Builders of small gantry machines that bond and pot electronic assemblies need a two-part dynamic mixing dispense valve, supplied complete with the vertical slide that lowers it to the work. Metering pumps in the machine's cabinet feed resin and hardener. The head starts and stops both, and they meet in a disposable mixer with a driven rotor.

Each shot must end without a trailing drop. Mixed adhesive sets within minutes, so it should stay in the disposable parts. The operator changes mixers with hand tools, sets each valve's opening by hand, and rinses the head with solvent without dismantling it. If power or air fails, flow must stop and the head must not fall. The slide rides sideways along a crossbeam, and its leads must follow. It works indoors, under drips.

This is a middle-priced product. The maker has a general machine shop with sheet-metal work and assembly, and can buy castings, mouldings, profiles, heat treatment, plating and catalogue parts.

| Item | Target or limit |
|---|---|
| Volume | 600 a year |
| Mounting | four M6, 90 wide by 80 high; two 5 mm dowels, 90 apart at mid-height |
| Crossbeam | top is 25 mm above the upper bolts; free space over it |
| Nozzle axis to mounting face | 110 mm at most |
| Height above upper bolts, head raised | 250 mm at most |
| Head width over fittings | 240 mm at most |
| Mass | 8.5 kg at most |
| Filled hoses hanging on the head | 2.3 kg |
| Lift | 150 mm at 150 mm/s; 180 N at speed, 500 N peak |
| Mixing | 3,000 rpm; 0.3 N m, 0.4 N m peak |
| Feed | 1.2 MPa, 280 shots a minute |
| Solvent | 0.4 MPa |
| Air | 0.4 to 0.7 MPa, 6 mm tube |
| Supply | 24 V DC, 250 W |
| Hose connections | G1/4 ports; 7/16-20 flare hoses, 7 mm solvent hose |
| Disposable mixer | size 12, bell mouth, 7/8-14 nut thread, screw-on rotor |

---

**Keeping two reactive liquids apart**

I start at the nozzle, because cured adhesive is what would ruin this head. Resin and hardener need separate ways right up to the disposable tube. I put a valve on each side of a central stainless manifold with a threaded nose. Valve A's liquid has its own slanted 3.2 mm drilling to the end of the nose. Valve B's enters directly under the mixer shaft's lip seal and runs down round the shaft in a 5.5 mm bore. The seal therefore sees one component only, and every shot sweeps the shaft's way. A shared chamber in the manifold would be easier to drill, but it would set solid.

Solvent enters through a hand cock below each valve's seat, and on valve B's side it rinses the shaft's way as well. With that cock alone, valve A's drilling would get no solvent. Closing draws some of the other component into its mouth, and the brief wants the head rinsed, so both valve blocks are one part with a flush port in its outer side. The operator opens one cock at a time, so that each way gets the whole flow. Two open levers of 47 mm would span 2 × 127.5 = 255 mm, so I take 33 mm levers, which reach no further than the flush elbows. Valve A's lever turns under its cock, since in front it would stand up against the inlet hose when shut.

The solvent hose branches to both sides, and each branch has a non-return valve, or the higher feed pressure could drive resin and hardener together in the hose. The tee, the two non-return valves and the hose from them to the cocks are to come in the box, all rated at 1.6 MPa; they aren't in the model yet.

**Turning the rotor**

At 3,000 rpm, 0.3 N m is 94 W. A 100 W brushless motor rated at 0.32 N m does this directly. A motor set to one side with a belt would gain no torque at 1:1 and would take up width, so the motor stands over the mixer. Its 56 mm flange sets the valve spacing: half the flange plus half a 30 mm valve is 43 mm, and I place the valves 44 mm from the axis.

The shaft is 3 mm, which keeps the lip's rubbing speed at 0.47 m/s. Its weakest section is the M3 thread that carries the rotor's mandrel. With a core of about 2.39 mm, 0.4 N m gives 16 × 400 / (π × 2.39³) = 150 MPa in shear, so I use ground 420, to be hardened. The hardness, to be worked out for notch and fatigue, isn't in the model yet. One 3 × 13 × 5 bearing holds the shaft between circlips and takes the rotor's thrust, estimated at 114 N. The motor's own bearings guide the top through a rigid brass coupling. Two flats at its foot take the gland's 12 mm spanner, because a round coupling is hard to hold while a set mixer is twisted off. A second bearing in the manifold would fight any offset between the two axes.

**A valve that closes backwards**

A needle that closes downward pushes its own volume out of the nozzle as a drop. I turn the motion round: the rod opens downward and closes upward. Open, its 3 mm waist stands in a PTFE slipper seal. Closing, the 4.96 mm spool enters the seal halfway through a 3 mm stroke. Over the last 1.5 mm it draws back 19.3 mm² × 1.5 = 29 mm³. Spool and stem share one diameter, so feed pressure does not push a shut valve either way.

A 20 mm piston with the rod through both ends has 295 mm². That gives 118 N at 0.4 MPa and 206 N at 0.7 MPa. Spring, seals and feed are estimated to ask 109 N for full opening at 1.2 MPa, so the margin at low air is thin. A stronger spring would shut more surely and use that margin up. The spring gives about 52 N shut, against an estimated 33 N of seal drag with the spool in its seal (25 N with it out), and should close the valve when air fails. Two knurled nuts on an M4 × 0.5 thread set the stroke, six turns for 3 mm. A vented chamber parts adhesive from air, so a leak shows at a weep hole.

**Hanging it on the beam**

The 110 mm limit on the nozzle axis decides the slide's section. If the screw ran behind the rail, an 8 mm ledge, a 31 mm nut housing and a 6 mm floor would lie behind the rail's seat and put the nozzle 120 mm out. With rail and screw side by side it is 98 mm.

A 12 × 5 ball screw turns at 1,800 rpm for 150 mm/s. At 90% efficiency, 180 N needs 180 × 5 / (2π × 0.9) = 159 N mm. The 1.2 N m stepper keeps about 170 N mm at that speed. The 500 N peak needs 0.44 N m, against about 0.5 N m below 900 rpm. A 10 mm lead would ease the speed, but the peak would then need 0.88 N m.

An in-line stepper breaks the height limit. The screw's lock nut ends 165 mm above the upper bolts, and 25 mm of coupling and 92 mm of motor with brake would bring the top to 282 mm. I fold the stepper behind the slide on a 1:1 toothed belt, over the beam, where space is free.

Two blocks, 48 mm apart, run on one miniature 15 rail. A 500 N push at the nozzle, 75 mm from the rail, loads each with 500 × 75 / 48 = 780 N. The nozzle also stands 17 mm to one side of the screw, which adds 180 N across the rail. The rating is 4.61 kN. Rubber rings end the travel. An inductive switch sees a steel flag over the last 3 mm upward and gives home.

**Making 600 a year**

Slide body and cover are 6063 profiles. The body alone uses 600 × 0.308 = 185 m a year, which justifies a die and saves milling a long channel from solid. The rail's flank and the bearing blocks' dowel holes are cut in one holding, so screw and rail stay parallel.

The blocks, plates and the valves' air sections are milled 6061. At this volume casting tools would not pay, and the bores would still need machining. Manifold and fluid bodies are 303, since threads and seals there meet adhesive. Small round parts are turned. Brackets, flag, retainer and lid are laser-cut sheet. Motors, rail, screw, bearings, seals, fittings, cable chain and mixer are bought. O-rings in the adhesive are FFKM, to bear amines and ketones.

**Leads, assembly and service**

The mixer motor's lead hangs in a free loop to a clip on the slide's back. From the slide three leads cross to the beam in a cable chain and end in sockets with 3, 8 and 6 pins. The harness is made on the bench and laid into the opened chain.

The slide is built first: rail, screw with its bearing blocks, belt case, stepper, carriage, cover. The nut housing is tightened with the nut run up to the fixed bearing, which lines it up. Each valve is built aside with its inlet elbow, because that elbow could not turn past the flush cock later. The finished head hangs on two dowels and two M6 screws. To change a mixer, the operator removes one nut, pulls off the tube and twists off the rotor.

**Where it stands**

- Mounting, port, hose and mixer connections: met, with M6 at 90 × 80 mm, 5 mm dowels 90 mm apart, G1/4, 7/16-20, 7 mm and 6 mm hose ends, and 7/8-14.
- Crossbeam: met. The stepper and clip on the slide's back stay at least 36 mm above its top. The chain has 16 links, 280 mm in all, and is still to be matched to the beam's travel.
- Drips: top plate, lid and cover shield screw, rail and belt. Motors and plugs need a hood or sealed types, not in the model yet; to be tested.
- Setting the valves by hand: met, three turns of the knurled nuts from first flow to full opening.
- Changing mixers: met for a mixer that is still soft. One that has set hard takes the mandrel with it, and is twisted off with the coupling held by its flats. The drive tightens the mandrel with 0.4 N m at most, but adhesive set on the nose adds to that, so this is to be tested.
- Nozzle axis: met, 98 of 110 mm.
- Height: the motor reaches 204 mm with the head raised. How far its lead loop rises above that is to be tested.
- Width: met, 2 × 114 = 228 of 240 mm over the flush elbows, with the levers open or shut.
- Mass: estimated at 6.6 to 7.5 kg; to be weighed.
- Hoses: met. With 2.3 kg of them about 6 kg moves, or 59 N of the 180 N.
- Lift: 150 mm of travel is met. 180 N at full speed isn't shown: it has about 6% in hand before belt, bearing and rail drag, so a stepper with more torque at 1,800 rpm must be chosen. Both forces are then to be tested.
- Mixing: speed is met by the motor's rating. Its 0.32 N m leaves 0.02 N m for seal and bearing drag, which has to be worked out. The 0.4 N m peak is to be tested.
- Feed and solvent pressure: the cocks are rated at 1.6 MPa and the rotary seal at 2 MPa. The disposable tube and its push-on tip are to be tested.
- 280 shots a minute: the rod moves for 0.06 s of each 0.21 s at 100 mm/s. Filling the air tubes is to be tested.
- Low air: to be tested, 109 N of 118 N. If drag proves higher, the piston must grow.
- Clean cut-off: to be tested. Under 1.5 mm of stroke nothing flows. No sensor watches the rods; whether the pumps would notice a stuck one is to be asked of the buyer.
- Mixed adhesive in disposable parts only: missed in a small way. The nose's tip, the shaft's end and the mandrel are wetted and must be wiped. Closing also draws 29 / 8.0 = 3.6 mm of what has met up valve A's drilling, and 1.7 mm up the shaft's way, which must be rinsed out before it sets. Question to the buyer: is wiping and rinsing at each mixer change acceptable?
- Rinsing: solvent has a way from below both valves' seats to the nozzle. How clean 0.4 MPa washes it is to be tested.
- Power or air failure: missed with a torn belt. With a whole one the head is held, since 6 kg takes 0.05 N m of the 1 N m brake. The brake acts through the belt, so a torn belt would let the head run down. It must move to the screw, with a sensor that drops it once the screw stops following the stepper. Room for both, a ninth signal pin and the head's fall before the brake bites have to be worked out. Spring closing without air is to be tested. If only the power fails, flow stops only if the machine's air valve then drops to its closing side, and that valve is outside this product. The head's manual must therefore call for a 5/2 valve whose spring return shuts both dispense valves.
- Supply: to be tested. With each motor's phase current taken as its supply current, (6.9 + 2.8 + 0.3) A × 24 V = 240 W at mixer peak, to be summed again with the stronger stepper.
- Volume suits these processes. Cost: not costed.

Two more points stay open. The M6 mounting threads in the slide have only 2 mm of metal on either side, so their tightening torque has to be worked out. Brass elbows and anodised blocks touch the adhesive, so strong amine hardeners need a soak test first, and stainless parts if it fails.

The brake on the screw, its sensor and the stronger stepper are not in the model that follows, and they hold up its release. A torn belt with the head loaded and a power cut in mid-shot are then to be tested.

design.py (build123d, millimetres) builds the pieces and their assembly, and ends with product, the parts list, where each made piece names the folder of its shop programs. Part 1 of 4:

FILE: design.py
"""Two-part dynamic mixing dispense valve on its vertical slide."""
import math
from dataclasses import dataclass

from build123d import *


# Heights count from the deck, on which the valves stand; x and y count from the mixer's axis.
DECK = 168  # over the nozzle tip
LIFT_DOWN, LIFT_UP = 110, 40  # travel of the slide from where it stands
EAST, WEST, BACK, FRONT, UP, DOWN = (1, 0, 0), (-1, 0, 0), (0, 1, 0), (0, -1, 0), (0, 0, 1), (0, 0, -1)
ON, UNDER = (Align.CENTER, Align.CENTER, Align.MIN), (Align.CENTER, Align.CENTER, Align.MAX)

# Standard sizes
PITCH = {3: 0.5, 4: 0.7, 5: 0.8, 6: 1}
CLEARANCE = {3: 3.4, 4: 4.5, 5: 5.5, 6: 6.6}
COUNTERBORE = {3: 6, 4: 7.5, 5: 9.5, 6: 11}
SUNK = {3: 3.5, 4: 4.5, 5: 5.5, 6: 6.5}
CAP_HEAD = {3: (5.5, 2.5), 4: (7, 3), 5: (8.5, 4), 6: (10, 5)}  # ISO 4762: diameter, key
WASHER = {4: (9, 4.3, 0.8), 5: (10, 5.3, 1)}  # ISO 7089: diameter, bore, thickness
PIPE_D, PIPE_PITCH, PIPE_CORE = 13.157, 1.337, 11.8  # G1/4, ISO 228
PORT_DEPTH, PORT_THREAD = 13, 11  # for the longest R1/4 end of ISO 7-1
BELL_D, BELL_PITCH = 22.225, 1.814  # 7/8-14 UNF, the nut thread of bell-mouth mixers
DOWEL_D, DOWEL_L, DOWEL_TIGHT, DOWEL_FREE = 4, 10, 3.98, 4.03
LEAD_IN, THREAD_EASE = 0.3, 0.35
RAMP, RAMP_ANGLE = 0.6, 30  # lead-in of a bore that a seal is pushed into
CORD, CORD_SEAT = 1.5, 1.15  # O-rings, and the depth of their seat in a face
LIP = 0.25  # by which a seal's lip is sprung

# Manifold
MANIFOLD_W, MANIFOLD_FRONT, MANIFOLD_H, MANIFOLD_RISE = 33, -24, 22, 1.5
CHEEK_T, CHEEK_SCREW_Y, CHEEK_SCREW_Z, CHEEK_SUNK = 10, -19.5, (-17, -5), 2.2
CHEEK_RELIEF = 0.5  # the upright seats on the manifold alone
VALVE_X, VALVE_W, VALVE_CORNER = 44, 30, 2.5
CHEEK_OUT, HEAD_OUT = MANIFOLD_W / 2 + CHEEK_T, VALVE_X + VALVE_W / 2
PASSAGE_D, PASSAGE_Z, PASSAGE_RING = 4, -17, 5
CROSS_Y, CROSS_Z, CROSS_SCREW_L = 10, -17, 45
OUTLET_D, OUTLET_X, OUTLET_SLANT, SWEPT_D = 3.2, 5.3, 6, 5.5
NOSE_COLLAR_D, NOSE_COLLAR_Z = 23, -22.5
NOSE_RELIEF_D, NOSE_THREAD_Z, NOSE_SHOULDER_Z, NOSE_D, NOSE_Z = 19.8, -25, -37, 15.8, -41
FLUSH_Z = -11

# Bracket and back plate
UPRIGHT_Y, UPRIGHT_T = 20, 10
MOTOR_PLATE_W, MOTOR_PLATE_Z, MOTOR_PLATE_T = 56, 58, 12
MOUNT_X, MOUNT_Z, SPARE_MOUNT_Z = 20, 51.5, 23
PLATE_SCREW_X, PLATE_DOWEL_X = 5, 11.5
FOOT_X, FOOT_SCREW_Z, FOOT_DOWEL_Z = 10, -5, -15
BACK_PLATE_Y, BACK_PLATE_T, BACK_PLATE_W, BACK_PLATE_TOP = UPRIGHT_Y + UPRIGHT_T, 10, 124, 129
BACK_PLATE_BOTTOM, HEAD_DOWEL_X, HEAD_DOWEL_Z, WING_DOWEL_Z = 38, 22, 42.5, 84
WING_X, WING_SCREW_Z = 56, (58, 110)
CLIP_HOLE_X, CLIP_HOLE_Z = 48, 115

# Mixer motor
MOTOR_Z, MOTOR_FLANGE_T, MOTOR_D, MOTOR_L = MOTOR_PLATE_Z + MOTOR_PLATE_T, 5, 55, 114
MOTOR_SHIELD_D, MOTOR_SHIELD_L, MOTOR_CAP_D, MOTOR_CAP_L, MOTOR_LEAD_Z = 54, 14, 57.5, 23, 104
NEMA_W, NEMA_HOLES, NEMA_PILOT, NEMA_PILOT_H = 56.4, 47.14, 38.1, 1.6  # NEMA 23 face
NEMA_SHAFT, NEMA_SHAFT_L, NEMA_FLAT = 8, 21, 0.5

# Mixer spindle
SHAFT_D = 3
SHAFT_TOP, SHAFT_END, SHAFT_THREAD, SHAFT_FLAT, SHAFT_FLAT_L, DOG_D, DOG_L = 48, -48.5, 6.2, 0.4, 9.5, 2.2, 1.3
COUPLING_D, COUPLING_Z, COUPLING_L, COUPLING_EASE = 15, 37.5, 24.5, 0.5
COUPLING_BORE_L, COUPLING_AF, COUPLING_FLAT_L, COUPLING_SCREWS = 13.5, 12, 7, (3.5, 8, 14, 18.5)
BEARING_D, BEARING_W, BEARING_Z, INNER_RING_D = 13, 5, -8.5, 6  # 633, which also takes the element's thrust
SHIM_D, SHIM_T, CLIP_T, CLIP_GROOVE, CLIP_GROOVE_W, CLIP_ROOM = 5, 0.5, 0.4, 2.8, 0.5, 10.5  # DIN 471
BACKUP_L, SEAL_D, SEAL_L, SHAFT_WAY = 3, 8, 2.5, 3.4
GLAND_NECK, GLAND_AF, GLAND_HEAD_Z, GLAND_TOP, GLAND_TURN = 8, 12, 3.5, 9.5, 20
GLAND_THREAD, GLAND_TAPPED, GLAND_DRILLED, WEEP_D, WEEP_Z = 15, 4.4, 6, 2, BEARING_Z - 1.2
MANDREL_D, MANDREL_TOP, MANDREL_CONE, MANDREL_AF, MANDREL_FLAT_L = 8, -43, 2, 7, 5.5
WORM_D, WORM_PITCH, WORM_L, WORM_ROOT, WORM_RELIEF, WORM_POINT = 5, 1.25, 11, 3.4, 2.5, 2  # the mandrel's coarse thread

# Disposable mixer, size 12 with 16 flights, and its nut
NUT_AF, NUT_TOP, NUT_HEX_Z, NUT_CONE_Z, NUT_END, NUT_END_D = 28, -29.5, -40, -42, -49, 21
TUBE_D, TUBE_LOW_D, TUBE_LOW_Z = 16.2, 14.4, -130
NUT_BORE, TUBE_FLANGE_D, TUBE_FLANGE_T, TUBE_BORE, TUBE_LOW_BORE = 16.8, 19.8, 7, 12.2, 11.8
TIP_Z, TIP_D, TIP_END, TIP_RIBS, TIP_RIB_L = -149, 8, -168, 14, 12
SPOUT_D, SPOUT_END_D, SPOUT_L, SPOUT_GRIP, SPOUT_TAKE_UP = 5.4, 4.8, 9, 0.08, 0.8
BEAD, BEAD_AT, BEAD_W = 0.12, 3, 0.8
CORE_D, CORE_END, FLIGHT_D, FLIGHT_TOP, FLIGHT_LEAD, FLIGHTS = 4.6, -135, 11.4, -53.5, 10.2, 16
FLIGHT_ARC, FLIGHT_ROOT, FLIGHT_TIP, ELEMENT_TOP, ELEMENT_HUB_L, ELEMENT_MOUTH = 160, 4, 1.2, -50.5, 13.5, 3

# Suck-back valves
BODY_H, SEAL_BLOCK_H, CYLINDER_H, CAP_H = 32, 10, 39, 11
CYLINDER_Z = BODY_H + SEAL_BLOCK_H
CAP_Z = CYLINDER_Z + CYLINDER_H
VALVE_TOP = CAP_Z + CAP_H
INLET_Z, LOW_PORT_Z, HIGH_PORT_Z, EARTH_Y, EARTH_Z = 11.5, 51, 86.5, 5, 16
STROKE = 3
TIE_PITCH, TIE_L, TIE_SUNK = 20, 90, 8.5
BORE, SPIGOT_PLAY, SPIGOT_H, BODY_SPIGOT_H, GROOVE_D, SPIGOT_LAND = 20, 0.04, 5.5, 2, 17.5, 1
ROD_THREAD, ROD_PITCH, ROD_TOP = 4, 0.5, 108.5
ROD_D, ROD_PLAY, ROD_WAY, ROD_END, ROD_NECK_Z, ROD_POINT_D, ROD_TAPER = 5, 0.04, 5.4, -3, 90, 3.6, 15
WAIST_D, WAIST_TOP, OVERLAP, SPOOL_EASE, SPOOL_EASE_ANGLE = 3, 13, 1.5, 0.6, 10
BUSH_D, BUSH_L, PRESS, RING_SEAT_D, RING_SEAT_L = 9, 4, 0.04, 7.4, 2
PISTON_H, PISTON_HUB, PISTON_HUB_H, PISTON_BOSS, PISTON_BOSS_H, PISTON_PLAY = 10, 12.5, 2, 13, 1, 0.2
PISTON_Z = CAP_Z - SPIGOT_H - PISTON_H
E_GROOVE, E_GROOVE_W, E_D, E_T, E_ROOM, AIR_PASSAGE_X = 4, 0.75, 9, 0.7, 1.2, 6.8  # DIN 6799
SPRING_D, SPRING_WIRE, SPRING_FREE, SPRING_COILS, SPRING_CUP = 16, 1.5, 40, 6, 1.5
SPRING_Z = CYLINDER_Z + SPIGOT_H - SPRING_CUP
SPRING_L = PISTON_Z + PISTON_HUB_H - SPRING_Z
PACKING_D, PACKING_TOP, PACKING_L, PACKING_THREAD, PACKING_NUT_AF, PACKING_NUT_L = 9, 24, 3.6, 12, 10, 12.5
SEAT_D, SEAT_BORE, SEAT_H, SEAT_Z, SEAT_LAND, CHAMBER_D, CHAMBER_L = 14, 6, 3, -2, 0.3, 9, 19.5
SLIPPER_D, SLIPPER_W, SLIPPER_GRIP, SLIPPER_BOX_D, SLIPPER_BOX_W = 7, 2, 0.01, 9.4, 2.2
THUMB_D, THUMB_H, THUMB_EASE, KNURL_TEETH, KNURL_DEEP, JAM = 10.5, 6.5, 0.5, 41, 0.2, 0.02

# Fittings
AIR_CORNER, AIR_BODY, AIR_MOUTH, AIR_REACH, AIR_HEX, AIR_HEX_H = 16, 11, 13, 19, 9, 5.5
GASKET_D, GASKET_T = 7.5, 0.6
AIR_AIM = {(1, HIGH_PORT_Z): -34, (1, LOW_PORT_Z): -10, (-1, HIGH_PORT_Z): 135, (-1, LOW_PORT_Z): 200}  # degrees up from the front
FLARE_CORNER, FLARE_BODY, FLARE_D, FLARE_REACH, PIPE_IN, TAPE_L = 18, 11.5, 11.1, 25, 8, 6
FLARE_AIM = 60  # a straight hose end passes in front of the air elbows once those are swivelled to the back
COCK_X, COCK_HALF, COCK_D, COCK_BORE, COCK_BALL, COCK_BOSS, COCK_BOSS_H = 80.5, 21, 15, 5.5, 9.5, 13, 11
LEVER_W, LEVER_T, LEVER_H, LEVER_L, SLEEVE_FROM = 9, 1.5, 18, 30, 14.5
STEM_OUT = {-1: DOWN, 1: FRONT}  # valve A's lever turns under its cock; in front it would stand up against the inlet hose
FLUSH_CORNER, FLUSH_BODY, FLUSH_REACH = 7, 11, 24

# Slide
SLIDE_W, SLIDE_BOTTOM, SLIDE_TOP, SLIDE_FRONT, SLIDE_WALL = 100, -99, 209, 60, 7
SLIDE_BACK, FLOOR_Y, LEDGE_Y, LEDGE_T, LEDGE_X, WEB = 98, 92, 74, 8, -8, 4
SIDE_GROOVE, SIDE_GROOVE_DEEP, RIB = (67, 80), 3, 3
SCREW_PORTS = [(-45, 93), (45, 93), (-12, 78)]
MACHINE_X, MACHINE_Z, MACHINE_THREAD_L, MACHINE_DOWEL = 45, (-60, 20), 12, 5
END_T, END_FRONT, END_NOTCH_Y = 8, 50, 78
COVER_W, COVER_FLAT, COVER_Y, COVER_T, COVER_DROP, COVER_SCREW_X = 80, 58, 42, 2, 3, 20
COVER_LINES, COVER_LINE_PITCH, COVER_LINE_W, COVER_LINE_DEEP = 5, 5, 0.8, 0.4
CARRIAGE_Y, CARRIAGE_T, CARRIAGE_BOTTOM, CARRIAGE_TOP, POST_W = 49, 10, 40, 128, 12
RAIL_X, RAIL_Y, RAIL_Z, RAIL_L, RAIL_W, RAIL_H, RAIL_PITCH, RAIL_HOLES = -22, 75, 49, 250, 15, 10, 40, 6  # miniature 15
RUNNER_Z, RUNNER_L, RUNNER_W, RUNNER_H, RUNNER_LIFT, RUNNER_HOLES = (62, 110), 42.1, 32, 16, 4, (25, 20)
SCREW_X, SCREW_Y, SCREW_D, SCREW_LEAD = 17, 75, 12, 5
NUT_Z, NUT_D, NUT_L, NUT_FLANGE_D, NUT_FLANGE_T, NUT_FLATS, NUT_PCD = 74, 24, 30, 40, 10, 30, 32
HOUSING_W, HOUSING_SCREW_Z, BLOCK_SCREW_X, BLOCK_DOWEL_X = 42, (15.5, 25), 16, 9.5
BUFFER_D, BUFFER_BORE, BUFFER_L, BUFFER_IN, BUFFER_SEAT = 22, 14, 16, 4, 21
FIXED_Z, FIXED_H, FIXED_SCREW_Z = NUT_Z + NUT_L + LIFT_UP + BUFFER_L - BUFFER_IN, 20, 6
FLOAT_H = 18
FLOAT_Z = NUT_Z - NUT_FLANGE_T - LIFT_DOWN - BUFFER_L + BUFFER_IN - FLOAT_H
BLOCK_FRONT, BLOCK_SEAT_Y = 60, 92.5
THRUST_D, THRUST_BORE, THRUST_W, FLOAT_BORE, FLOAT_W, FLOAT_BEARING_Z = 22, 10, 6, 8, 7, 3  # 7900 and 608
RETAINER_W, RETAINER_T, RETAINER_HOLE, RETAINER_PITCH, PRELOAD_GAP = 30, 3, 18, 21, 0.3
THRUST_Z = FIXED_Z + FIXED_H + PRELOAD_GAP - 2 * THRUST_W
SPACER_D, SPACER_L, LOCK_NUT_H = 13.5, 4, 5
PULLEY_Z, PULLEY_TEETH, PULLEY_HUB_L, PULLEY_FACE, PULLEY_RIM, BELT_W, BELT_PITCH, BELT_CENTRES = 186, 24, 7.5, 10.3, 1.2, 9, 3, 69  # HTD 3M
STEPPER_FLANGE_T, STEPPER_CORNER_ROOM, SLACKEN, TAKE_UP = 5, 4.8, 6, 2
STEPPER_Y, STEPPER_Z, STEPPER_L, BRAKE_L, STEPPER_LEAD_Z = SCREW_Y + BELT_CENTRES, 182, 56, 36, 146.5
CASE_W, CASE_BACK, CASE_FLOOR, CASE_WALL, CASE_FRONT, CASE_CORNER = 64, STEPPER_Y + 38, 7, 3, 8, 4.5
CASE_SCREW_X, CASE_SCREW_Z, BELT_WAY_W, BELT_WAY_Z, LID_T = 18, (186, 203), 28, 192, 1.5
SENSOR_X, SENSOR_Z, SENSOR_D, SENSOR_L, SENSOR_GAP, HOME_SHORT = -26, 185, 8, 60, 1, 3  # the upper rail block stays clear of the switch when the drive stalls on the buffer
SENSOR_Y = CARRIAGE_Y + SENSOR_GAP
FLAG_X, FLAG_W, FLAG_T, FLAG_BOTTOM, FLAG_SCREW_Z = -23, 16, 1.5, 108, (113, 123)
LEAD_D, P_CLIP_X, P_CLIP_Z, P_CLIP_R, P_CLIP_W, P_CLIP_TAB, P_CLIP_REACH = 5, 34, 94, 3.7, 9.5, 2.4, 9
PLUG_X, PLUG_Z, PLUG_W, PLUG_T, PLUG_L, PLUG_IN, RECEPTACLE_L, RECEPTACLE_WALL, LUG_T = -16, 122, 18, 9.6, 10, 9.6, 24, 1, 2
STEPPER_PLUG_L, STEPPER_PLUG_W, STEPPER_PLUG_H, STEPPER_PLUG_IN = 12, 16, 9, 5
SENSOR_PLUG_IN, SENSOR_PLUG_KNEE, SENSOR_PLUG_LEG, BOOT_L = 6, 7, 18, 16

# Cable chain of the machine's cross axis: its moving end is on the slide, its fixed end on the machine.
LINK_PITCH, LINK_H, LINK_W, LINK_PLATE, LINK_BAR, LINK_PIN = 17.5, 17, 28, 1.6, 2, 5.2
LINK_SEAM = 0.6
CHAIN_X, CHAIN_Y, CHAIN_Z = -55, 117, 146.5
CHAIN_HEADINGS = [185, 195, 196, 197, 198, 203, 234, 262, 288, 320, 351, 360, 360, 360, 360, 360]
END_LINK_L, END_LINK_SCREW_X, END_LINK_SCREW_Y = 22, 16, 5
SHEET, SHEET_R, SHELF_W, SHELF_DROP, SHELF_REACH = 3, 3, 22, 24, 134
PANEL_X, PANEL_H, PANEL_Y, SOCKET_Y, SOCKET_RISE, PANEL_BOLT_X = 30, 32, (108, 186), (121, 147, 173), 19, (-15, 12)


def chain_pins():
    pins = [(CHAIN_X, CHAIN_Z)]
    for heading in map(math.radians, CHAIN_HEADINGS):
        pins.append((pins[-1][0] + LINK_PITCH * math.cos(heading), pins[-1][1] + LINK_PITCH * math.sin(heading)))
    return pins


CHAIN_END_X, CHAIN_END_Z = (round(v, 2) for v in chain_pins()[-1])
SHELF_X, SHELF_Z = CHAIN_X + END_LINK_SCREW_X, CHAIN_Z - LINK_H / 2
PANEL_Z, PANEL_FROM = CHAIN_END_Z - LINK_H / 2, round(CHAIN_END_X)


# ---------------------------------------------------------------- features that the pieces share
@dataclass
class Holes:
    """A pattern of like holes, from their mouths inward."""
    name: str
    into: tuple
    at: list
    d: float
    depth: float
    end: str = "point"  # "point", "flat" or "through"
    fit: bool = False  # H7, with a lead-in
    thread: tuple = ()  # major diameter, pitch, length
    counterbore: tuple = ()  # diameter, depth
    sealed: bool = False  # its lead-in is a ramp for a seal


def tapped(name, into, at, d, length, through=False):
    depth = length if through else length + 3 * PITCH[d]
    return Holes(name, into, at, round(d - PITCH[d], 1), depth, "through" if through else "point", thread=(d, PITCH[d], length))


def clearance(name, into, at, d, depth, sunk=0):
    return Holes(name, into, at, CLEARANCE[d], depth, "through", counterbore=(COUNTERBORE[d], sunk) if sunk else ())


def seat(name, into, at, d, depth, through=False, sealed=False):
    return Holes(name, into, at, d, depth, "through" if through else "flat", fit=True, sealed=sealed)


def slope(degrees):
    return math.tan(math.radians(degrees))


def dowelled(into, at, d=DOWEL_FREE):
    return Holes("dowel holes", into, at, d, DOWEL_L / 2 + 1.5, fit=True)


def sink(*patterns):
    """Cuts patterns of holes in the part that is being built."""
    for holes in patterns:
        mouths = [Plane(p, z_dir=-Vector(holes.into)) for p in holes.at]
        with Locations(*mouths):
            Cylinder(holes.d / 2, holes.depth, align=UNDER, mode=Mode.SUBTRACT)
            if holes.end == "point":
                with Locations((0, 0, -holes.depth)):
                    Cone(0, holes.d / 2, holes.d / 2 / slope(59), align=UNDER, mode=Mode.SUBTRACT)
            if holes.thread:
                Cylinder(holes.thread[0] / 2, holes.thread[2], align=UNDER, mode=Mode.SUBTRACT)
            if holes.counterbore:
                Cylinder(holes.counterbore[0] / 2, holes.counterbore[1], align=UNDER, mode=Mode.SUBTRACT)
            lead, flare = (RAMP, RAMP * slope(RAMP_ANGLE)) if holes.sealed else (LEAD_IN, LEAD_IN)
            if holes.fit:
                Cone(holes.d / 2, holes.d / 2 + flare, lead, align=UNDER, mode=Mode.SUBTRACT)
            if holes.fit and holes.end == "through":
                with Locations((0, 0, -holes.depth)):
                    Cone(holes.d / 2 + flare, holes.d / 2, lead, align=ON, mode=Mode.SUBTRACT)


def block(xs, ys, zs, mode=Mode.ADD):
    """A box between two values on each axis."""
    with Locations((sum(xs) / 2, sum(ys) / 2, sum(zs) / 2)):
        Box(xs[1] - xs[0], ys[1] - ys[0], zs[1] - zs[0], mode=mode)


def lathe_section(outline):
    """Half a section about z, from corners (diameter, z)."""
    with BuildSketch(Plane.XZ) as half:
        Polygon(*[(d / 2, z) for d, z in outline], align=None)
    return half.sketch


def rounded(corners, plane=Plane.XY):
    """An outline from corners (x, y) or (x, y, radius)."""
    with BuildSketch(plane) as outline:
        Polygon(*[c[:2] for c in corners], align=None)
        for x, y, radius in (c for c in corners if len(c) == 3):
            fillet(outline.vertices().sort_by_distance((x, y, 0))[0], radius)
    return outline.sketch


def hexagon(across_flats, z=0, turn=0):
    with BuildSketch(Plane.XY.offset(z)) as outline:
        RegularPolygon(across_flats / 2, 6, major_radius=False, rotation=turn)
    return outline.sketch


def both(size):
    return -size, size


def square(pitch, z, x=0, y=0):
    return [(x + i * pitch / 2, y + j * pitch / 2, z) for i, j in ((-1, -1), (1, -1), (1, 1), (-1, 1))]


def on_axis(z):
    return [(0, 0, z)]


# ---------------------------------------------------------------- manifold and bracket
def cross_screws(x):
    return [(x, y, CROSS_Z) for y in both(CROSS_Y)]


def cheek_screws(x):
    return [(x, CHEEK_SCREW_Y, z) for z in CHEEK_SCREW_Z]


def foot_points(y, z):
    return [(x, y, z) for x in both(FOOT_X)]


SEAL_Z = BEARING_Z - BACKUP_L - SEAL_L
MANIFOLD_BOX = both(MANIFOLD_W / 2), (MANIFOLD_FRONT, UPRIGHT_Y), (-MANIFOLD_H, MANIFOLD_RISE)
NOSE = [(NOSE_D - 1, NOSE_Z), (NOSE_D, NOSE_Z + 0.5), (NOSE_D, NOSE_SHOULDER_Z), (BELL_D - 2.2, NOSE_SHOULDER_Z), (BELL_D, NOSE_SHOULDER_Z + 1.1),
        (BELL_D, NOSE_THREAD_Z), (NOSE_RELIEF_D, NOSE_THREAD_Z), (NOSE_RELIEF_D, NOSE_COLLAR_Z), (NOSE_COLLAR_D, NOSE_COLLAR_Z), (NOSE_COLLAR_D, -MANIFOLD_H)]
GLAND_FLOOR, BEARING_SEAT_Z = BEARING_Z + BEARING_W, MANIFOLD_RISE - GLAND_DRILLED
MANIFOLD_HOLES = [
    Holes("gland thread", DOWN, on_axis(MANIFOLD_RISE), GLAND_THREAD - 1, GLAND_DRILLED, "flat", thread=(GLAND_THREAD, 1, GLAND_TAPPED)),
    seat("bearing seat", DOWN, on_axis(BEARING_SEAT_Z), BEARING_D, BEARING_SEAT_Z - BEARING_Z + BACKUP_L),
    seat("seal seat", DOWN, on_axis(SEAL_Z + SEAL_L), SEAL_D, SEAL_L, sealed=True),
    Holes("passage from valve A", EAST, [(-MANIFOLD_W / 2, 0, PASSAGE_Z)], PASSAGE_D, 9),
    Holes("passage from valve B", WEST, [(MANIFOLD_W / 2, 0, PASSAGE_Z)], PASSAGE_D, MANIFOLD_W / 2 - 1, "through"),
    *[tapped("cheek screws", (-s, 0, 0), cheek_screws(s * MANIFOLD_W / 2), 3, 6) for s in both(1)],
    *[tapped("cross screws", (-s, 0, 0), cross_screws(s * MANIFOLD_W / 2), 4, 8) for s in both(1)],
    tapped("upright screws", FRONT, foot_points(UPRIGHT_Y, FOOT_SCREW_Z), 5, 9),
    dowelled(FRONT, foot_points(UPRIGHT_Y, FOOT_DOWEL_Z)),
    Holes("weep hole", FRONT, [(0, UPRIGHT_Y, WEEP_Z)], WEEP_D, UPRIGHT_Y - 4, "through"),
]
SWEPT_WAY = Holes("way round the shaft", UP, on_axis(NOSE_Z), SWEPT_D, SEAL_Z - NOSE_Z, "through")
OUTLET = Holes("outlet of valve A", (-math.sin(math.radians(OUTLET_SLANT)), 0, math.cos(math.radians(OUTLET_SLANT))),
               [(slope(OUTLET_SLANT) - OUTLET_X, 0, NOSE_Z - 1)], OUTLET_D, PASSAGE_Z - NOSE_Z + 1)


def make_manifold():
    """The two components first meet at the end of the nose. Valve A's has a drilling of its own. Valve B's enters right under the lip seal
    and runs down round the shaft, so that the seal sees only one component, and every shot and every flush sweeps the shaft's way."""
    with BuildPart() as manifold:
        block(*MANIFOLD_BOX)
        revolve(lathe_section([(0, NOSE_Z), *NOSE, (0, -MANIFOLD_H)]))
        sink(*MANIFOLD_HOLES, SWEPT_WAY, OUTLET)
    return manifold.part


CHEEK_BOX = both(CHEEK_T / 2), (MANIFOLD_FRONT, UPRIGHT_Y - CHEEK_RELIEF), (-MANIFOLD_H, 0)
CHEEK_HOLES = [
    Holes("adhesive passage", WEST, [(CHEEK_T / 2, 0, PASSAGE_Z)], PASSAGE_D, CHEEK_T, "through"),
    clearance("cross screws", WEST, cross_screws(CHEEK_T / 2), 4, CHEEK_T),
    clearance("cheek screws", WEST, cheek_screws(CHEEK_T / 2), 3, CHEEK_T, CHEEK_SUNK),
    Holes("counterbores for use on the left", EAST, cheek_screws(-CHEEK_T / 2), COUNTERBORE[3], CHEEK_SUNK, "flat"),
    *[Holes("O-ring seat", (-s, 0, 0), [(s * CHEEK_T / 2, 0, PASSAGE_Z)], PASSAGE_RING + 2 * CORD, CORD_SEAT, "flat") for s in both(1)],
]


def make_cheek():
    with BuildPart() as cheek:
        block(*CHEEK_BOX)
        sink(*CHEEK_HOLES)
    return cheek.part


VALVE_BLOCK_BOX = (CHEEK_OUT - VALVE_X, VALVE_W / 2), both(VALVE_W / 2), (-MANIFOLD_H, 0)
VALVE_BLOCK_HOLES = [
    Holes("outlet chamber", DOWN, on_axis(0), CHAMBER_D, CHAMBER_L, "flat", counterbore=(SEAT_D + 4, CORD_SEAT)),
    Holes("seat recess", DOWN, on_axis(0), SEAT_D, -SEAT_Z, "flat"),
    tapped("tie screws", DOWN, square(TIE_PITCH, 0), 4, 8),
    Holes("adhesive passage", EAST, [(CHEEK_OUT - VALVE_X, 0, PASSAGE_Z)], PASSAGE_D, VALVE_X - CHEEK_OUT - 2, "through"),
    clearance("cross screws", WEST, cross_screws(VALVE_W / 2), 4, HEAD_OUT - CHEEK_OUT, SUNK[4]),
    Holes("flush port G1/4", WEST, [(VALVE_W / 2, 0, FLUSH_Z)], PIPE_CORE, PORT_DEPTH, "flat", thread=(PIPE_D, PIPE_PITCH, PORT_THREAD)),
]


def make_valve_block():
    """Serves on both sides; solvent enters it below the valve's seat."""
    with BuildPart() as valve_block:
        block(*VALVE_BLOCK_BOX)
        sink(*VALVE_BLOCK_HOLES)
    return valve_block.part


def plate_points(x, z):
    return [(s, UPRIGHT_Y + UPRIGHT_T / 2, z) for s in both(x)]


def head_dowels(y):
    return [(x, y, HEAD_DOWEL_Z) for x in both(HEAD_DOWEL_X)]


UPRIGHT_BOX = both(CHEEK_OUT), (UPRIGHT_Y, BACK_PLATE_Y), (-MANIFOLD_H, MOTOR_PLATE_Z)
UPRIGHT_MOUNTS = [(x, UPRIGHT_Y, z) for z in (MOUNT_Z, SPARE_MOUNT_Z) for x in both(MOUNT_X)]
UPRIGHT_HOLES = [
    clearance("mounting holes", BACK, UPRIGHT_MOUNTS, 6, UPRIGHT_T, SUNK[6]),
    dowelled(BACK, foot_points(UPRIGHT_Y, FOOT_DOWEL_Z), DOWEL_TIGHT),
    Holes("weep hole", BACK, [(0, UPRIGHT_Y, WEEP_Z)], 2 * WEEP_D, UPRIGHT_T, "through"),
    clearance("manifold screws", FRONT, foot_points(BACK_PLATE_Y, FOOT_SCREW_Z), 5, UPRIGHT_T, SUNK[5]),
    dowelled(FRONT, head_dowels(BACK_PLATE_Y)),
    tapped("motor plate screws", DOWN, plate_points(PLATE_SCREW_X, MOTOR_PLATE_Z), 4, 10),
    dowelled(DOWN, plate_points(PLATE_DOWEL_X, MOTOR_PLATE_Z), DOWEL_TIGHT),
]


def make_upright():
    with BuildPart() as upright:
        block(*UPRIGHT_BOX)
        sink(*UPRIGHT_HOLES)
    return upright.part


MOTOR_PLATE_BOX = both(MOTOR_PLATE_W / 2), (-MOTOR_PLATE_W / 2, BACK_PLATE_Y), (0, MOTOR_PLATE_T)
MOTOR_PLATE_HOLES = [
    seat("motor pilot, NEMA 23", UP, on_axis(0), NEMA_PILOT, MOTOR_PLATE_T, through=True),
    tapped("motor screws", UP, square(NEMA_HOLES, 0), 4, MOTOR_PLATE_T, through=True),
    dowelled(UP, plate_points(PLATE_DOWEL_X, 0)),
    clearance("upright screws", DOWN, plate_points(PLATE_SCREW_X, MOTOR_PLATE_T), 4, MOTOR_PLATE_T, SUNK[4]),
]


def make_motor_plate():
    with BuildPart() as plate:
        block(*MOTOR_PLATE_BOX)
        sink(*MOTOR_PLATE_HOLES)
    return plate.part


def wing_points(y):
    return [(x, y, z) for z in WING_SCREW_Z for x in both(WING_X)]


def wing_dowels(y):
    return [(x, y, WING_DOWEL_Z) for x in both(WING_X)]


BACK_PLATE_BOX = both(BACK_PLATE_W / 2), (0, BACK_PLATE_T), (BACK_PLATE_BOTTOM, BACK_PLATE_TOP)
BACK_PLATE_HOLES = [
    clearance("carriage screws", BACK, wing_points(0), 4, BACK_PLATE_T, SUNK[4]),
    tapped("head screws", BACK, [(x, 0, MOUNT_Z) for x in both(MOUNT_X)], 6, BACK_PLATE_T, through=True),
    dowelled(BACK, head_dowels(0), DOWEL_TIGHT),
    dowelled(FRONT, wing_dowels(BACK_PLATE_T)),
    tapped("hose clip holes", BACK, [(x, 0, CLIP_HOLE_Z) for x in both(CLIP_HOLE_X)], 5, BACK_PLATE_T, through=True),
]


def make_back_plate():
    with BuildPart() as plate:
        block(*BACK_PLATE_BOX)
        sink(*BACK_PLATE_HOLES)
    return plate.part


# ---------------------------------------------------------------- suck-back valve; +x is its outer side
VALVE_OUTLINE = [(s * x, s * y) for s in (1, -1) for x, y in (
    (VALVE_W / 2, VALVE_CORNER - VALVE_W / 2), (VALVE_W / 2, VALVE_W / 2 - VALVE_CORNER), (VALVE_W / 2 - VALVE_CORNER, VALVE_W / 2), (VALVE_CORNER - VALVE_W / 2, VALVE_W / 2))]
VALVE_REACH, VALVE_PLAN = math.hypot(*VALVE_OUTLINE[0]), (both(VALVE_W / 2), both(VALVE_W / 2))
SPIGOT_D = BORE - SPIGOT_PLAY


def spigot(root, tip):
    """The register by which one section of the valve centres in the next."""
    ease = math.copysign(LEAD_IN, root - tip)
    return lathe_section([(0, root), (SPIGOT_D, root), (SPIGOT_D, tip + ease), (SPIGOT_D - 2 * LEAD_IN, tip), (0, tip)])


def rod_guide(into, z):
    """Seats of the guide bush and of the rod's O-ring behind it."""
    return [seat("guide bush seat", into, on_axis(z), BUSH_D, BUSH_L),
            Holes("O-ring seat", into, on_axis(z + into[2] * BUSH_L), RING_SEAT_D, RING_SEAT_L, "flat")]


BODY_TOP, SEAT_TOP = BODY_H + BODY_SPIGOT_H, SEAT_Z + SEAT_H
PACKING_Z, PACKING_TAPPED = PACKING_TOP - PACKING_L, 7.8
FLUID_BODY_HOLES = [
    Holes("packing nut thread", DOWN, on_axis(BODY_TOP), PACKING_THREAD - 1, BODY_TOP - PACKING_TOP, "flat", thread=(PACKING_THREAD, 1, PACKING_TAPPED)),
    seat("packing box", DOWN, on_axis(PACKING_TOP), PACKING_D, PACKING_L, sealed=True),
    clearance("tie screws", DOWN, square(TIE_PITCH, BODY_H), 4, BODY_H),
    Holes("seat recess", UP, on_axis(0), SEAT_D, SEAT_TOP, "flat"),
    seat("box of the slipper seal", UP, on_axis(SEAT_TOP), SLIPPER_BOX_D, SLIPPER_BOX_W, sealed=True),
    Holes("inlet chamber", UP, on_axis(SEAT_TOP + SLIPPER_BOX_W), SEAT_BORE, PACKING_Z - SEAT_TOP - SLIPPER_BOX_W, "through"),
    Holes("inlet port G1/4", WEST, [(VALVE_W / 2, 0, INLET_Z)], PIPE_CORE, PORT_DEPTH, "flat", thread=(PIPE_D, PIPE_PITCH, PORT_THREAD)),
    tapped("earthing hole", EAST, [(-VALVE_W / 2, EARTH_Y, EARTH_Z)], 3, 4),
]


def make_fluid_body():
    with BuildPart() as body:
        extrude(rounded(VALVE_OUTLINE), BODY_H)
        revolve(spigot(BODY_H, BODY_TOP))
        sink(*FLUID_BODY_HOLES)
    return body.part


SEAL_BLOCK_TOP, LEAK_CHAMBER_H = SEAL_BLOCK_H + SPIGOT_H, 5.5
SEAL_BLOCK_GROOVE_Z, CAP_GROOVE_Z = SEAL_BLOCK_H + SPIGOT_LAND, -SPIGOT_LAND - RING_SEAT_L
ROD_RING_Z = SEAL_BLOCK_TOP - SPRING_CUP - BUSH_L - RING_SEAT_L
SEAL_BLOCK_HOLES = [
    Holes("spring seat", DOWN, on_axis(SEAL_BLOCK_TOP), SPRING_D + 0.5, SPRING_CUP, "flat"),
    *rod_guide(DOWN, SEAL_BLOCK_TOP - SPRING_CUP),
    Holes("rod way", DOWN, on_axis(ROD_RING_Z), ROD_WAY, ROD_RING_Z - LEAK_CHAMBER_H, "through"),
    clearance("tie screws", DOWN, square(TIE_PITCH, SEAL_BLOCK_H), 4, SEAL_BLOCK_H),
    seat("register", UP, on_axis(0), BORE, BODY_SPIGOT_H + 0.3),
    Holes("leak chamber", UP, on_axis(0), PACKING_THREAD + 1, LEAK_CHAMBER_H, "flat"),
    Holes("weep hole", WEST, [(VALVE_W / 2, 0, 4.2)], WEEP_D, 9.5, "through"),
]


def make_seal_block():
    """Parts the air from the adhesive: what passes the packing runs out of the weep hole."""
    with BuildPart() as seal_block:
        extrude(rounded(VALVE_OUTLINE), SEAL_BLOCK_H)
        revolve(spigot(SEAL_BLOCK_H, SEAL_BLOCK_TOP))
        revolve(groove(GROOVE_D, BORE, SEAL_BLOCK_GROOVE_Z, RING_SEAT_L), mode=Mode.SUBTRACT)
        sink(*SEAL_BLOCK_HOLES)
    return seal_block.part


CYLINDER_HOLES = [
    seat("cylinder bore", DOWN, on_axis(CYLINDER_H), BORE, CYLINDER_H, through=True, sealed=True),
    clearance("tie screws", DOWN, square(TIE_PITCH, CYLINDER_H), 4, CYLINDER_H),
    tapped("closing air port M5", WEST, [(VALVE_W / 2, 0, LOW_PORT_Z - CYLINDER_Z)], 5, (VALVE_W - BORE) / 2 + 0.5, through=True),
]


def make_cylinder():
    with BuildPart() as cylinder:
        extrude(rounded(VALVE_OUTLINE), CYLINDER_H)
        sink(*CYLINDER_HOLES)
    return cylinder.part


CAP_BUSH_Z = E_ROOM - SPIGOT_H
CAP_HOLES = [
    Holes("room for the piston's clip", UP, on_axis(-SPIGOT_H), E_D + 1, E_ROOM, "flat"),
    *rod_guide(UP, CAP_BUSH_Z),
    Holes("rod way", UP, on_axis(CAP_BUSH_Z + BUSH_L + RING_SEAT_L), ROD_WAY, CAP_H - CAP_BUSH_Z - BUSH_L - RING_SEAT_L, "through"),
    Holes("air passage", UP, [(AIR_PASSAGE_X, 0, -SPIGOT_H)], 2, HIGH_PORT_Z - CAP_Z + SPIGOT_H),
    clearance("tie screws", DOWN, square(TIE_PITCH, CAP_H), 4, CAP_H, TIE_SUNK),
    Holes("opening air port M5", WEST, [(VALVE_W / 2, 0, HIGH_PORT_Z - CAP_Z)], 4.2, 9.5, thread=(5, PITCH[5], 5.5)),
]


def make_cylinder_cap():
    """Its spigot stops the piston when the valve is shut."""
    with BuildPart() as cap:
        extrude(rounded(VALVE_OUTLINE), CAP_H)
        revolve(spigot(0, -SPIGOT_H))
        revolve(groove(GROOVE_D, BORE, CAP_GROOVE_Z, RING_SEAT_L), mode=Mode.SUBTRACT)
        sink(*CAP_HOLES)
    return cap.part


def sleeve(d, bore, length, ease=LEAD_IN):
    """Half a section of a plain bush with both outer edges eased."""
    return lathe_section([(bore, 0), (d - 2 * ease, 0), (d, ease), (d, length - ease), (d - 2 * ease, length), (bore, length)])


def groove(root, outside, z, width):
    return lathe_section([(root, z), (outside, z), (outside, z + width), (root, z + width)])


def make_guide_bush():
    with BuildPart() as bush:
        revolve(sleeve(BUSH_D + PRESS, ROD_D, BUSH_L))
        sink(seat("bore", DOWN, on_axis(BUSH_L), ROD_D, BUSH_L, through=True))
    return bush.part


PISTON_D, PISTON_RING_Z, PISTON_CROWN = BORE - PISTON_PLAY, 4.5, PISTON_H - PISTON_BOSS_H
PISTON_SKIRT = [(PISTON_HUB - 1, 0), (PISTON_HUB, 0.5), (PISTON_HUB, PISTON_HUB_H), (PISTON_D - 2 * LEAD_IN, PISTON_HUB_H), (PISTON_D, PISTON_HUB_H + LEAD_IN)]
PISTON_TOP = [(PISTON_D, PISTON_CROWN - LEAD_IN), (PISTON_D - 2 * LEAD_IN, PISTON_CROWN), (PISTON_BOSS, PISTON_CROWN), (PISTON_BOSS, PISTON_H)]
PISTON_WASHER_Z = PISTON_H - WASHER[ROD_D][2]
PISTON_RECESS = [(WASHER[ROD_D][0] + 0.1, PISTON_H), (WASHER[ROD_D][0] + 0.1, PISTON_WASHER_Z), (RING_SEAT_D + 2 * LEAD_IN, PISTON_WASHER_Z), (RING_SEAT_D, PISTON_WASHER_Z - 0.5),
                 (RING_SEAT_D, PISTON_WASHER_Z - RING_SEAT_L), (ROD_D, PISTON_WASHER_Z - RING_SEAT_L)]


def make_piston():
    """The O-ring that seals it on the rod lies in an open recess, under a washer."""
    with BuildPart() as piston:
        revolve(lathe_section([(ROD_D, 0), *PISTON_SKIRT, *PISTON_TOP, *PISTON_RECESS]))
        revolve(groove(GROOVE_D, BORE, PISTON_RING_Z, RING_SEAT_L), mode=Mode.SUBTRACT)
    return piston.part


ROD_GROUND_D = ROD_D - ROD_PLAY
ROD_GROOVES = PISTON_Z - E_GROOVE_W, PISTON_Z + PISTON_H
SLIPPER_Z = SEAT_TOP + (SLIPPER_BOX_W - SLIPPER_W) / 2
SPOOL_TOP = SLIPPER_Z + LEAD_IN + OVERLAP


def rod_outline(d):
    """Point, waist and neck of the rod, whose tapers run out into the diameter d."""
    def run(small):
        return (d - small) / 2 / slope(ROD_TAPER)

    eased, eased_z = ROD_GROUND_D - 2 * SPOOL_EASE * slope(SPOOL_EASE_ANGLE), SPOOL_TOP + SPOOL_EASE
    point = [(ROD_POINT_D, ROD_END), (d, ROD_END + run(ROD_POINT_D))]
    waist = [(d, eased_z - (d - eased) / 2 / slope(SPOOL_EASE_ANGLE)), (eased, eased_z), (WAIST_D, eased_z + (eased - WAIST_D) / 2), (WAIST_D, WAIST_TOP), (d, WAIST_TOP + run(WAIST_D))]
    neck = [(d, ROD_NECK_Z - run(ROD_THREAD)), (ROD_THREAD, ROD_NECK_Z), (ROD_THREAD, ROD_TOP - THREAD_EASE), (ROD_THREAD - 2 * THREAD_EASE, ROD_TOP)]
    return point, waist, neck


def make_valve_rod():
    """Open, its waist stands in the slipper seal. Closing, the spool below the waist enters that seal half way, and draws 29 mm3 back over the rest of the stroke.
    Spool and stem are of one diameter, so the feed pressure pushes it neither way. Seals go on over the tapers, and a fitting sleeve covers the M4 x 0.5 of the stroke nuts."""
    point, waist, neck = rod_outline(ROD_GROUND_D)
    with BuildPart() as rod:
        revolve(lathe_section([(0, ROD_END), *point, *waist, *neck, (0, ROD_TOP)]))
        for z in ROD_GROOVES:
            revolve(groove(E_GROOVE, ROD_D, z, E_GROOVE_W), mode=Mode.SUBTRACT)
    return rod.part


SEAT_OUT = SEAT_D - 0.1
SEAT_THROAT = [(CHAMBER_D, 0), (CHAMBER_D, SEAT_H - SEAT_LAND - (CHAMBER_D - SEAT_BORE) / 2), (SEAT_BORE, SEAT_H - SEAT_LAND)]


def make_valve_seat():
    """Carries the slipper seal and centres the valve on its block; the rod does not land on it."""
    with BuildPart() as ring:
        revolve(lathe_section([(SEAT_OUT, SEAT_H), (SEAT_OUT, 0), *SEAT_THROAT, (SEAT_BORE, SEAT_H)]))
    return ring.part


PACKING_NUT_BORE, PACKING_NUT_NOSE, PACKING_NUT_HEX_Z, PACKING_NUT_CORE = ROD_D + 0.2, 3, 9, PACKING_THREAD - 1.3
PACKING_NUT = [(PACKING_NUT_CORE, 0), (PACKING_NUT_CORE, PACKING_NUT_NOSE), (PACKING_THREAD, PACKING_NUT_NOSE + 0.65), (PACKING_THREAD, PACKING_NUT_L)]


def make_packing_nut():
    """Is screwed home on the rim of the packing box. The seal's own spring takes up creep and wear, so nothing is set here."""
    with BuildPart() as nut:
        revolve(lathe_section([(PACKING_NUT_BORE, 0), *PACKING_NUT, (PACKING_NUT_BORE, PACKING_NUT_L)]))
        block(both(PACKING_THREAD), both(PACKING_THREAD), (PACKING_NUT_HEX_Z, PACKING_NUT_L), Mode.SUBTRACT)
        extrude(hexagon(PACKING_NUT_AF, PACKING_NUT_HEX_Z), PACKING_NUT_L - PACKING_NUT_HEX_Z)
        Hole(PACKING_NUT_BORE / 2)
    return nut.part


def make_thumb_nut():
    """M4 x 0.5: one limits the stroke, a second locks it."""
    with BuildPart() as nut:
        revolve(sleeve(THUMB_D, ROD_THREAD, THUMB_H, THUMB_EASE))
        with BuildSketch():  # straight knurl
            with PolarLocations(THUMB_D / 2, KNURL_TEETH):
                RegularPolygon(KNURL_DEEP, 4)
        extrude(amount=THUMB_H, mode=Mode.SUBTRACT)
    return nut.part


def make_return_spring():
    with BuildPart() as spring:
        Cylinder(SPRING_D / 2, SPRING_L, align=ON)
        Hole(SPRING_D / 2 - SPRING_WIRE)
    return spring.part


# ---------------------------------------------------------------- mixer spindle
SHAFT_GROOVES = BEARING_Z - SHIM_T - CLIP_GROOVE_W, GLAND_FLOOR + SHIM_T
SHAFT_POINT = [(DOG_D, SHAFT_END), (DOG_D, SHAFT_END + DOG_L), (SHAFT_D, SHAFT_END + DOG_L + (SHAFT_D - DOG_D) / 2)]


def make_mixer_shaft():
    """Its dog point seats on the floor of the mandrel, whose thread the drive tightens. The motor carries its top and one bearing its middle,
    so it can lean to the motor's axis: 0.1 of offset gives 40 MPa at the coupling, 2 N on the bearing and no bending at the grooves."""
    with BuildPart() as shaft:
        revolve(lathe_section([(0, SHAFT_END), *SHAFT_POINT, (SHAFT_D, SHAFT_TOP - THREAD_EASE), (SHAFT_D - 2 * THREAD_EASE, SHAFT_TOP), (0, SHAFT_TOP)]))
        for z in SHAFT_GROOVES:
            revolve(groove(CLIP_GROOVE, SHAFT_D + 1, z, CLIP_GROOVE_W), mode=Mode.SUBTRACT)
        block((-SHAFT_D, SHAFT_FLAT - SHAFT_D / 2), both(SHAFT_D), (SHAFT_TOP - SHAFT_FLAT_L, SHAFT_TOP), Mode.SUBTRACT)
    return shaft.part


COUPLING_HOLES = [tapped("set screws", EAST, [(-COUPLING_D / 2, 0, z) for z in zs], 3, COUPLING_D / 2 - inner, through=True)
                  for zs, inner in ((COUPLING_SCREWS[:2], 0), (COUPLING_SCREWS[2:], 3.5))]


def make_coupling():
    with BuildPart() as coupling:
        revolve(sleeve(COUPLING_D, SHAFT_D, COUPLING_L, COUPLING_EASE))
        for ys in ((COUPLING_AF / 2, COUPLING_D), (-COUPLING_D, -COUPLING_AF / 2)):  # flats for a spanner
            block(both(COUPLING_D), ys, (0, COUPLING_FLAT_L), Mode.SUBTRACT)
        sink(seat("motor shaft", DOWN, on_axis(COUPLING_L), NEMA_SHAFT, COUPLING_BORE_L), *COUPLING_HOLES)
    return coupling.part


GLAND_NOSE_D, GLAND_THREAD_Z, GLAND_RECESS = BEARING_D - 0.2, GLAND_FLOOR + 1, 1.5
GLAND_PLUG = [(GLAND_NOSE_D, GLAND_FLOOR), (GLAND_NOSE_D, GLAND_THREAD_Z), (GLAND_THREAD - 1.3, GLAND_THREAD_Z), (GLAND_THREAD, GLAND_THREAD_Z + 0.65), (GLAND_THREAD, MANIFOLD_RISE)]
GLAND_HOLES = [Holes("tommy hole", (-math.cos(a), -math.sin(a), 0), [(GLAND_AF / 2 * math.cos(a), GLAND_AF / 2 * math.sin(a), (GLAND_HEAD_Z + GLAND_TOP) / 2)], 2.5, 2.5)
               for a in map(math.radians, range(GLAND_TURN, GLAND_TURN + 360, 60))]


def make_gland():
    """Clamps the outer ring of the spindle's bearing."""
    with BuildPart() as gland:
        revolve(lathe_section([(0, GLAND_FLOOR), *GLAND_PLUG, (GLAND_NECK, MANIFOLD_RISE), (GLAND_NECK, GLAND_HEAD_Z), (0, GLAND_HEAD_Z)]))
        extrude(hexagon(GLAND_AF, GLAND_HEAD_Z, GLAND_TURN + 30), GLAND_TOP - GLAND_HEAD_Z)
        Hole(SHAFT_WAY / 2)
        sink(Holes("room for the circlip", UP, on_axis(GLAND_FLOOR), CLIP_ROOM, GLAND_RECESS, "flat"), *GLAND_HOLES)
    return gland.part


BACKUP_D, BACKUP_BORE, BACKUP_RECESS = BEARING_D - 0.1, SHAFT_D + 0.2, 1.3
BACKUP_RIM, BACKUP_STEP_Z = BACKUP_D - 0.8, 1.5
BACKUP = [(BACKUP_RIM, BACKUP_L), (BACKUP_RIM, BACKUP_STEP_Z), (BACKUP_D, BACKUP_STEP_Z), (BACKUP_D, 0)]


def make_backup_ring():
    """Stands behind the lip seal and under the bearing; slot and step lead a leak to the weep hole, however it is turned."""
    with BuildPart() as ring:
        revolve(lathe_section([(0, BACKUP_L), *BACKUP, (0, 0)]))
        with Locations((0, 0, BACKUP_L)):
            CounterBoreHole(BACKUP_BORE / 2, CLIP_ROOM / 2, BACKUP_RECESS)
            Box(WEEP_D, BEARING_D, BACKUP_RECESS, align=UNDER, mode=Mode.SUBTRACT)
    return ring.part


MANDREL_SOCKET = Holes("shaft thread", DOWN, on_axis(MANDREL_TOP), 2.5, MANDREL_TOP - SHAFT_END, "flat", thread=(3, PITCH[3], 4.7))
MANDREL_END = ELEMENT_TOP - WORM_L
MANDREL_HEAD = [(MANDREL_D - 2 * MANDREL_CONE, MANDREL_TOP), (MANDREL_D, MANDREL_TOP - MANDREL_CONE)]
MANDREL_WORM = [(WORM_ROOT, MANDREL_END), (WORM_D, MANDREL_END + WORM_POINT), (WORM_D, ELEMENT_TOP), (MANDREL_D, ELEMENT_TOP)]


def make_drive_mandrel():
    """Its coarse thread screws into the element as far as the shoulder, and the drive tightens it. The pull of the flow, 114 N at most, runs straight down the axis.
    A spent element is twisted off with the mandrel held by its flats; a mixer that has set hard is twisted off with the coupling held, and takes the mandrel with it."""
    with BuildPart() as mandrel:
        revolve(lathe_section([(0, MANDREL_END), *MANDREL_WORM, *MANDREL_HEAD[::-1], (0, MANDREL_TOP)]))
        revolve(groove(WORM_ROOT, MANDREL_D, ELEMENT_TOP - WORM_RELIEF, WORM_RELIEF), mode=Mode.SUBTRACT)
        for ys in ((MANDREL_AF / 2, MANDREL_D), (-MANDREL_D, -MANDREL_AF / 2)):
            block(both(MANDREL_D), ys, (MANDREL_TOP - MANDREL_FLAT_L, MANDREL_TOP), Mode.SUBTRACT)
        sink(MANDREL_SOCKET)
    return mandrel.part


# ---------------------------------------------------------------- disposable mixer
NUT_STEP_Z, NUT_RELIEF_D, NUT_RELIEF_W = NOSE_SHOULDER_Z - TUBE_FLANGE_T, BELL_D + 0.4, 3
NUT_CORNERS, NUT_ROUND_D = 33, NUT_AF - 0.5
NUT_OUTSIDE = [(NUT_END_D, NUT_END), (NUT_ROUND_D, NUT_CONE_Z), (NUT_ROUND_D, NUT_HEX_Z - 1), (NUT_CORNERS, NUT_HEX_Z + 0.6)]

NUT_CROWN = [(NUT_CORNERS, NUT_TOP - 1.6), (NUT_ROUND_D, NUT_TOP)]


def make_mixer_nut():
    with BuildPart() as nut:
        extrude(hexagon(NUT_AF, NUT_END), NUT_TOP - NUT_END)
        revolve(lathe_section([(NUT_BORE, NUT_END), *NUT_OUTSIDE, *NUT_CROWN, (BELL_D, NUT_TOP), (BELL_D, NUT_STEP_Z), (NUT_BORE, NUT_STEP_Z)]), mode=Mode.INTERSECT)
        revolve(groove(NUT_BORE, NUT_RELIEF_D, NUT_STEP_Z, NUT_RELIEF_W), mode=Mode.SUBTRACT)
    return nut.part


SPOUT_END = TIP_Z - SPOUT_L


def spout_taper(top, less, bead_width):
    """The taper on which the tip jams, with the bead or groove that keeps it from being blown off."""
    middle = TIP_Z - BEAD_AT
    steps = [(0, top), (0, middle + bead_width / 2 + 0.3), (BEAD, middle + bead_width / 2), (BEAD, middle - bead_width / 2), (0, middle - bead_width / 2 - 0.3), (0, SPOUT_END)]
    return [(SPOUT_D - less + 2 * rise + (SPOUT_D - SPOUT_END_D) * (z - TIP_Z) / SPOUT_L, z) for rise, z in steps]


TUBE_OUTSIDE = [(TUBE_FLANGE_D, NOSE_SHOULDER_Z), (TUBE_FLANGE_D - 0.2, NUT_STEP_Z), (TUBE_D + 0.2, NUT_STEP_Z), (TUBE_D, NUT_END), (TUBE_LOW_D, TUBE_LOW_Z),
                (12.8, TUBE_LOW_Z - 7), (11.6, TUBE_LOW_Z - 8), (11.2, TUBE_LOW_Z - 11), (10, TUBE_LOW_Z - 12), (9.6, TUBE_LOW_Z - 15), (TIP_D + 0.2, TUBE_LOW_Z - 16),
                (TIP_D, TIP_Z + SPOUT_TAKE_UP), *spout_taper(TIP_Z + SPOUT_TAKE_UP, 0, BEAD_W)]
TUBE_INSIDE = [(NOSE_D + 0.35, NOSE_SHOULDER_Z), (NOSE_D + 0.25, NOSE_Z - 0.3), (13.6, NUT_STEP_Z + 0.8), (TUBE_BORE, ELEMENT_TOP), (TUBE_LOW_BORE, TUBE_LOW_Z - 3.5),
               (8.6, TUBE_LOW_Z - 8), (5.6, TUBE_LOW_Z - 15), (3.2, TIP_Z + 1.5), (2.8, SPOUT_END)]


def make_mixer_tube():
    """The nut presses its rim on the shoulder of the nose, where it seals."""
    with BuildPart() as tube:
        revolve(lathe_section(TUBE_OUTSIDE + TUBE_INSIDE[::-1]))
    return tube.part


TIP_RIB_REACH = TIP_D / 2 + 0.25
TIP_INSIDE = [*spout_taper(TIP_Z, SPOUT_GRIP, BEAD_W + 2 * SPOUT_TAKE_UP), (SPOUT_END_D - 0.2, SPOUT_END - SPOUT_TAKE_UP), (2.8, SPOUT_END - 2), (2, TIP_END)]


def make_nozzle_tip():
    """Jams on the tube's tapered spout."""
    with BuildPart() as tip:
        revolve(lathe_section([(TIP_D - 0.3, TIP_Z), (TIP_D - 0.7, TIP_Z - TIP_RIB_L), (TIP_D - 1.2, TIP_END + 2.5), (4.5, TIP_END)] + TIP_INSIDE[::-1]))
        with BuildPart(mode=Mode.PRIVATE) as rib:
            for z, reach, width in ((TIP_Z, TIP_RIB_REACH, 0.9), (TIP_Z - TIP_RIB_L, TIP_D / 2, 0.6)):
                with BuildSketch(Plane.XY.offset(z)):
                    with Locations((reach, 0)):
                        Rectangle(0.8, width, align=(Align.MAX, Align.CENTER))
            loft()
        with PolarLocations(0, TIP_RIBS):
            add(rib.part)
    return tip.part


def make_mixing_element():
    """Left-handed helical flights, which convey toward the nozzle; the adhesive folds back through the gap after each."""
    rise = FLIGHT_LEAD * FLIGHT_ARC / 360
    with BuildPart() as flight:
        with BuildLine() as path:
            Helix(FLIGHT_LEAD, rise, FLIGHT_D / 2, lefthand=True)
        blade = [(CORE_D - 1, FLIGHT_ROOT / 2), (FLIGHT_D, FLIGHT_TIP / 2)]
        sweep(lathe_section(blade + [(d, -z) for d, z in blade[::-1]]), path.line, is_frenet=True)
    hub_end = ELEMENT_TOP - ELEMENT_HUB_L
    with BuildPart() as element:
        revolve(lathe_section([(0, CORE_END), (1.5, CORE_END), (CORE_D, CORE_END + 2), (CORE_D, hub_end - 2), (MANDREL_D, hub_end), (MANDREL_D, ELEMENT_TOP), (0, ELEMENT_TOP)]))
        with Locations(*[Location((0, 0, FLIGHT_TOP - (rise + k * FLIGHT_LEAD) / 2), (0, 0, FLIGHT_ARC / 2 + 180 * k)) for k in range(FLIGHTS)]):
            add(flight.part)
        split(bisect_by=Plane.XY.offset(ELEMENT_TOP), keep=Keep.BOTTOM)
        sink(Holes("socket", DOWN, on_axis(ELEMENT_TOP), WORM_D, WORM_L + 1, "flat", counterbore=(WORM_D + 0.2, ELEMENT_MOUTH)))
    return element.part


# ---------------------------------------------------------------- slide
SLIDE_IN = SLIDE_W / 2 - SLIDE_WALL


def slide_wall(s):
    """One wall of the extrusion, from its back round to its inner front corner."""
    out, (near, far) = SLIDE_W / 2, SIDE_GROOVE
    return [(s * out, SLIDE_BACK, 1), (s * out, far, 0.5), (s * (out - SIDE_GROOVE_DEEP), far, 0.5), (s * (out - SIDE_GROOVE_DEEP), near, 0.5),
            (s * out, near, 0.5), (s * out, SLIDE_FRONT, 0.5), (s * SLIDE_IN, SLIDE_FRONT, 0.5)]
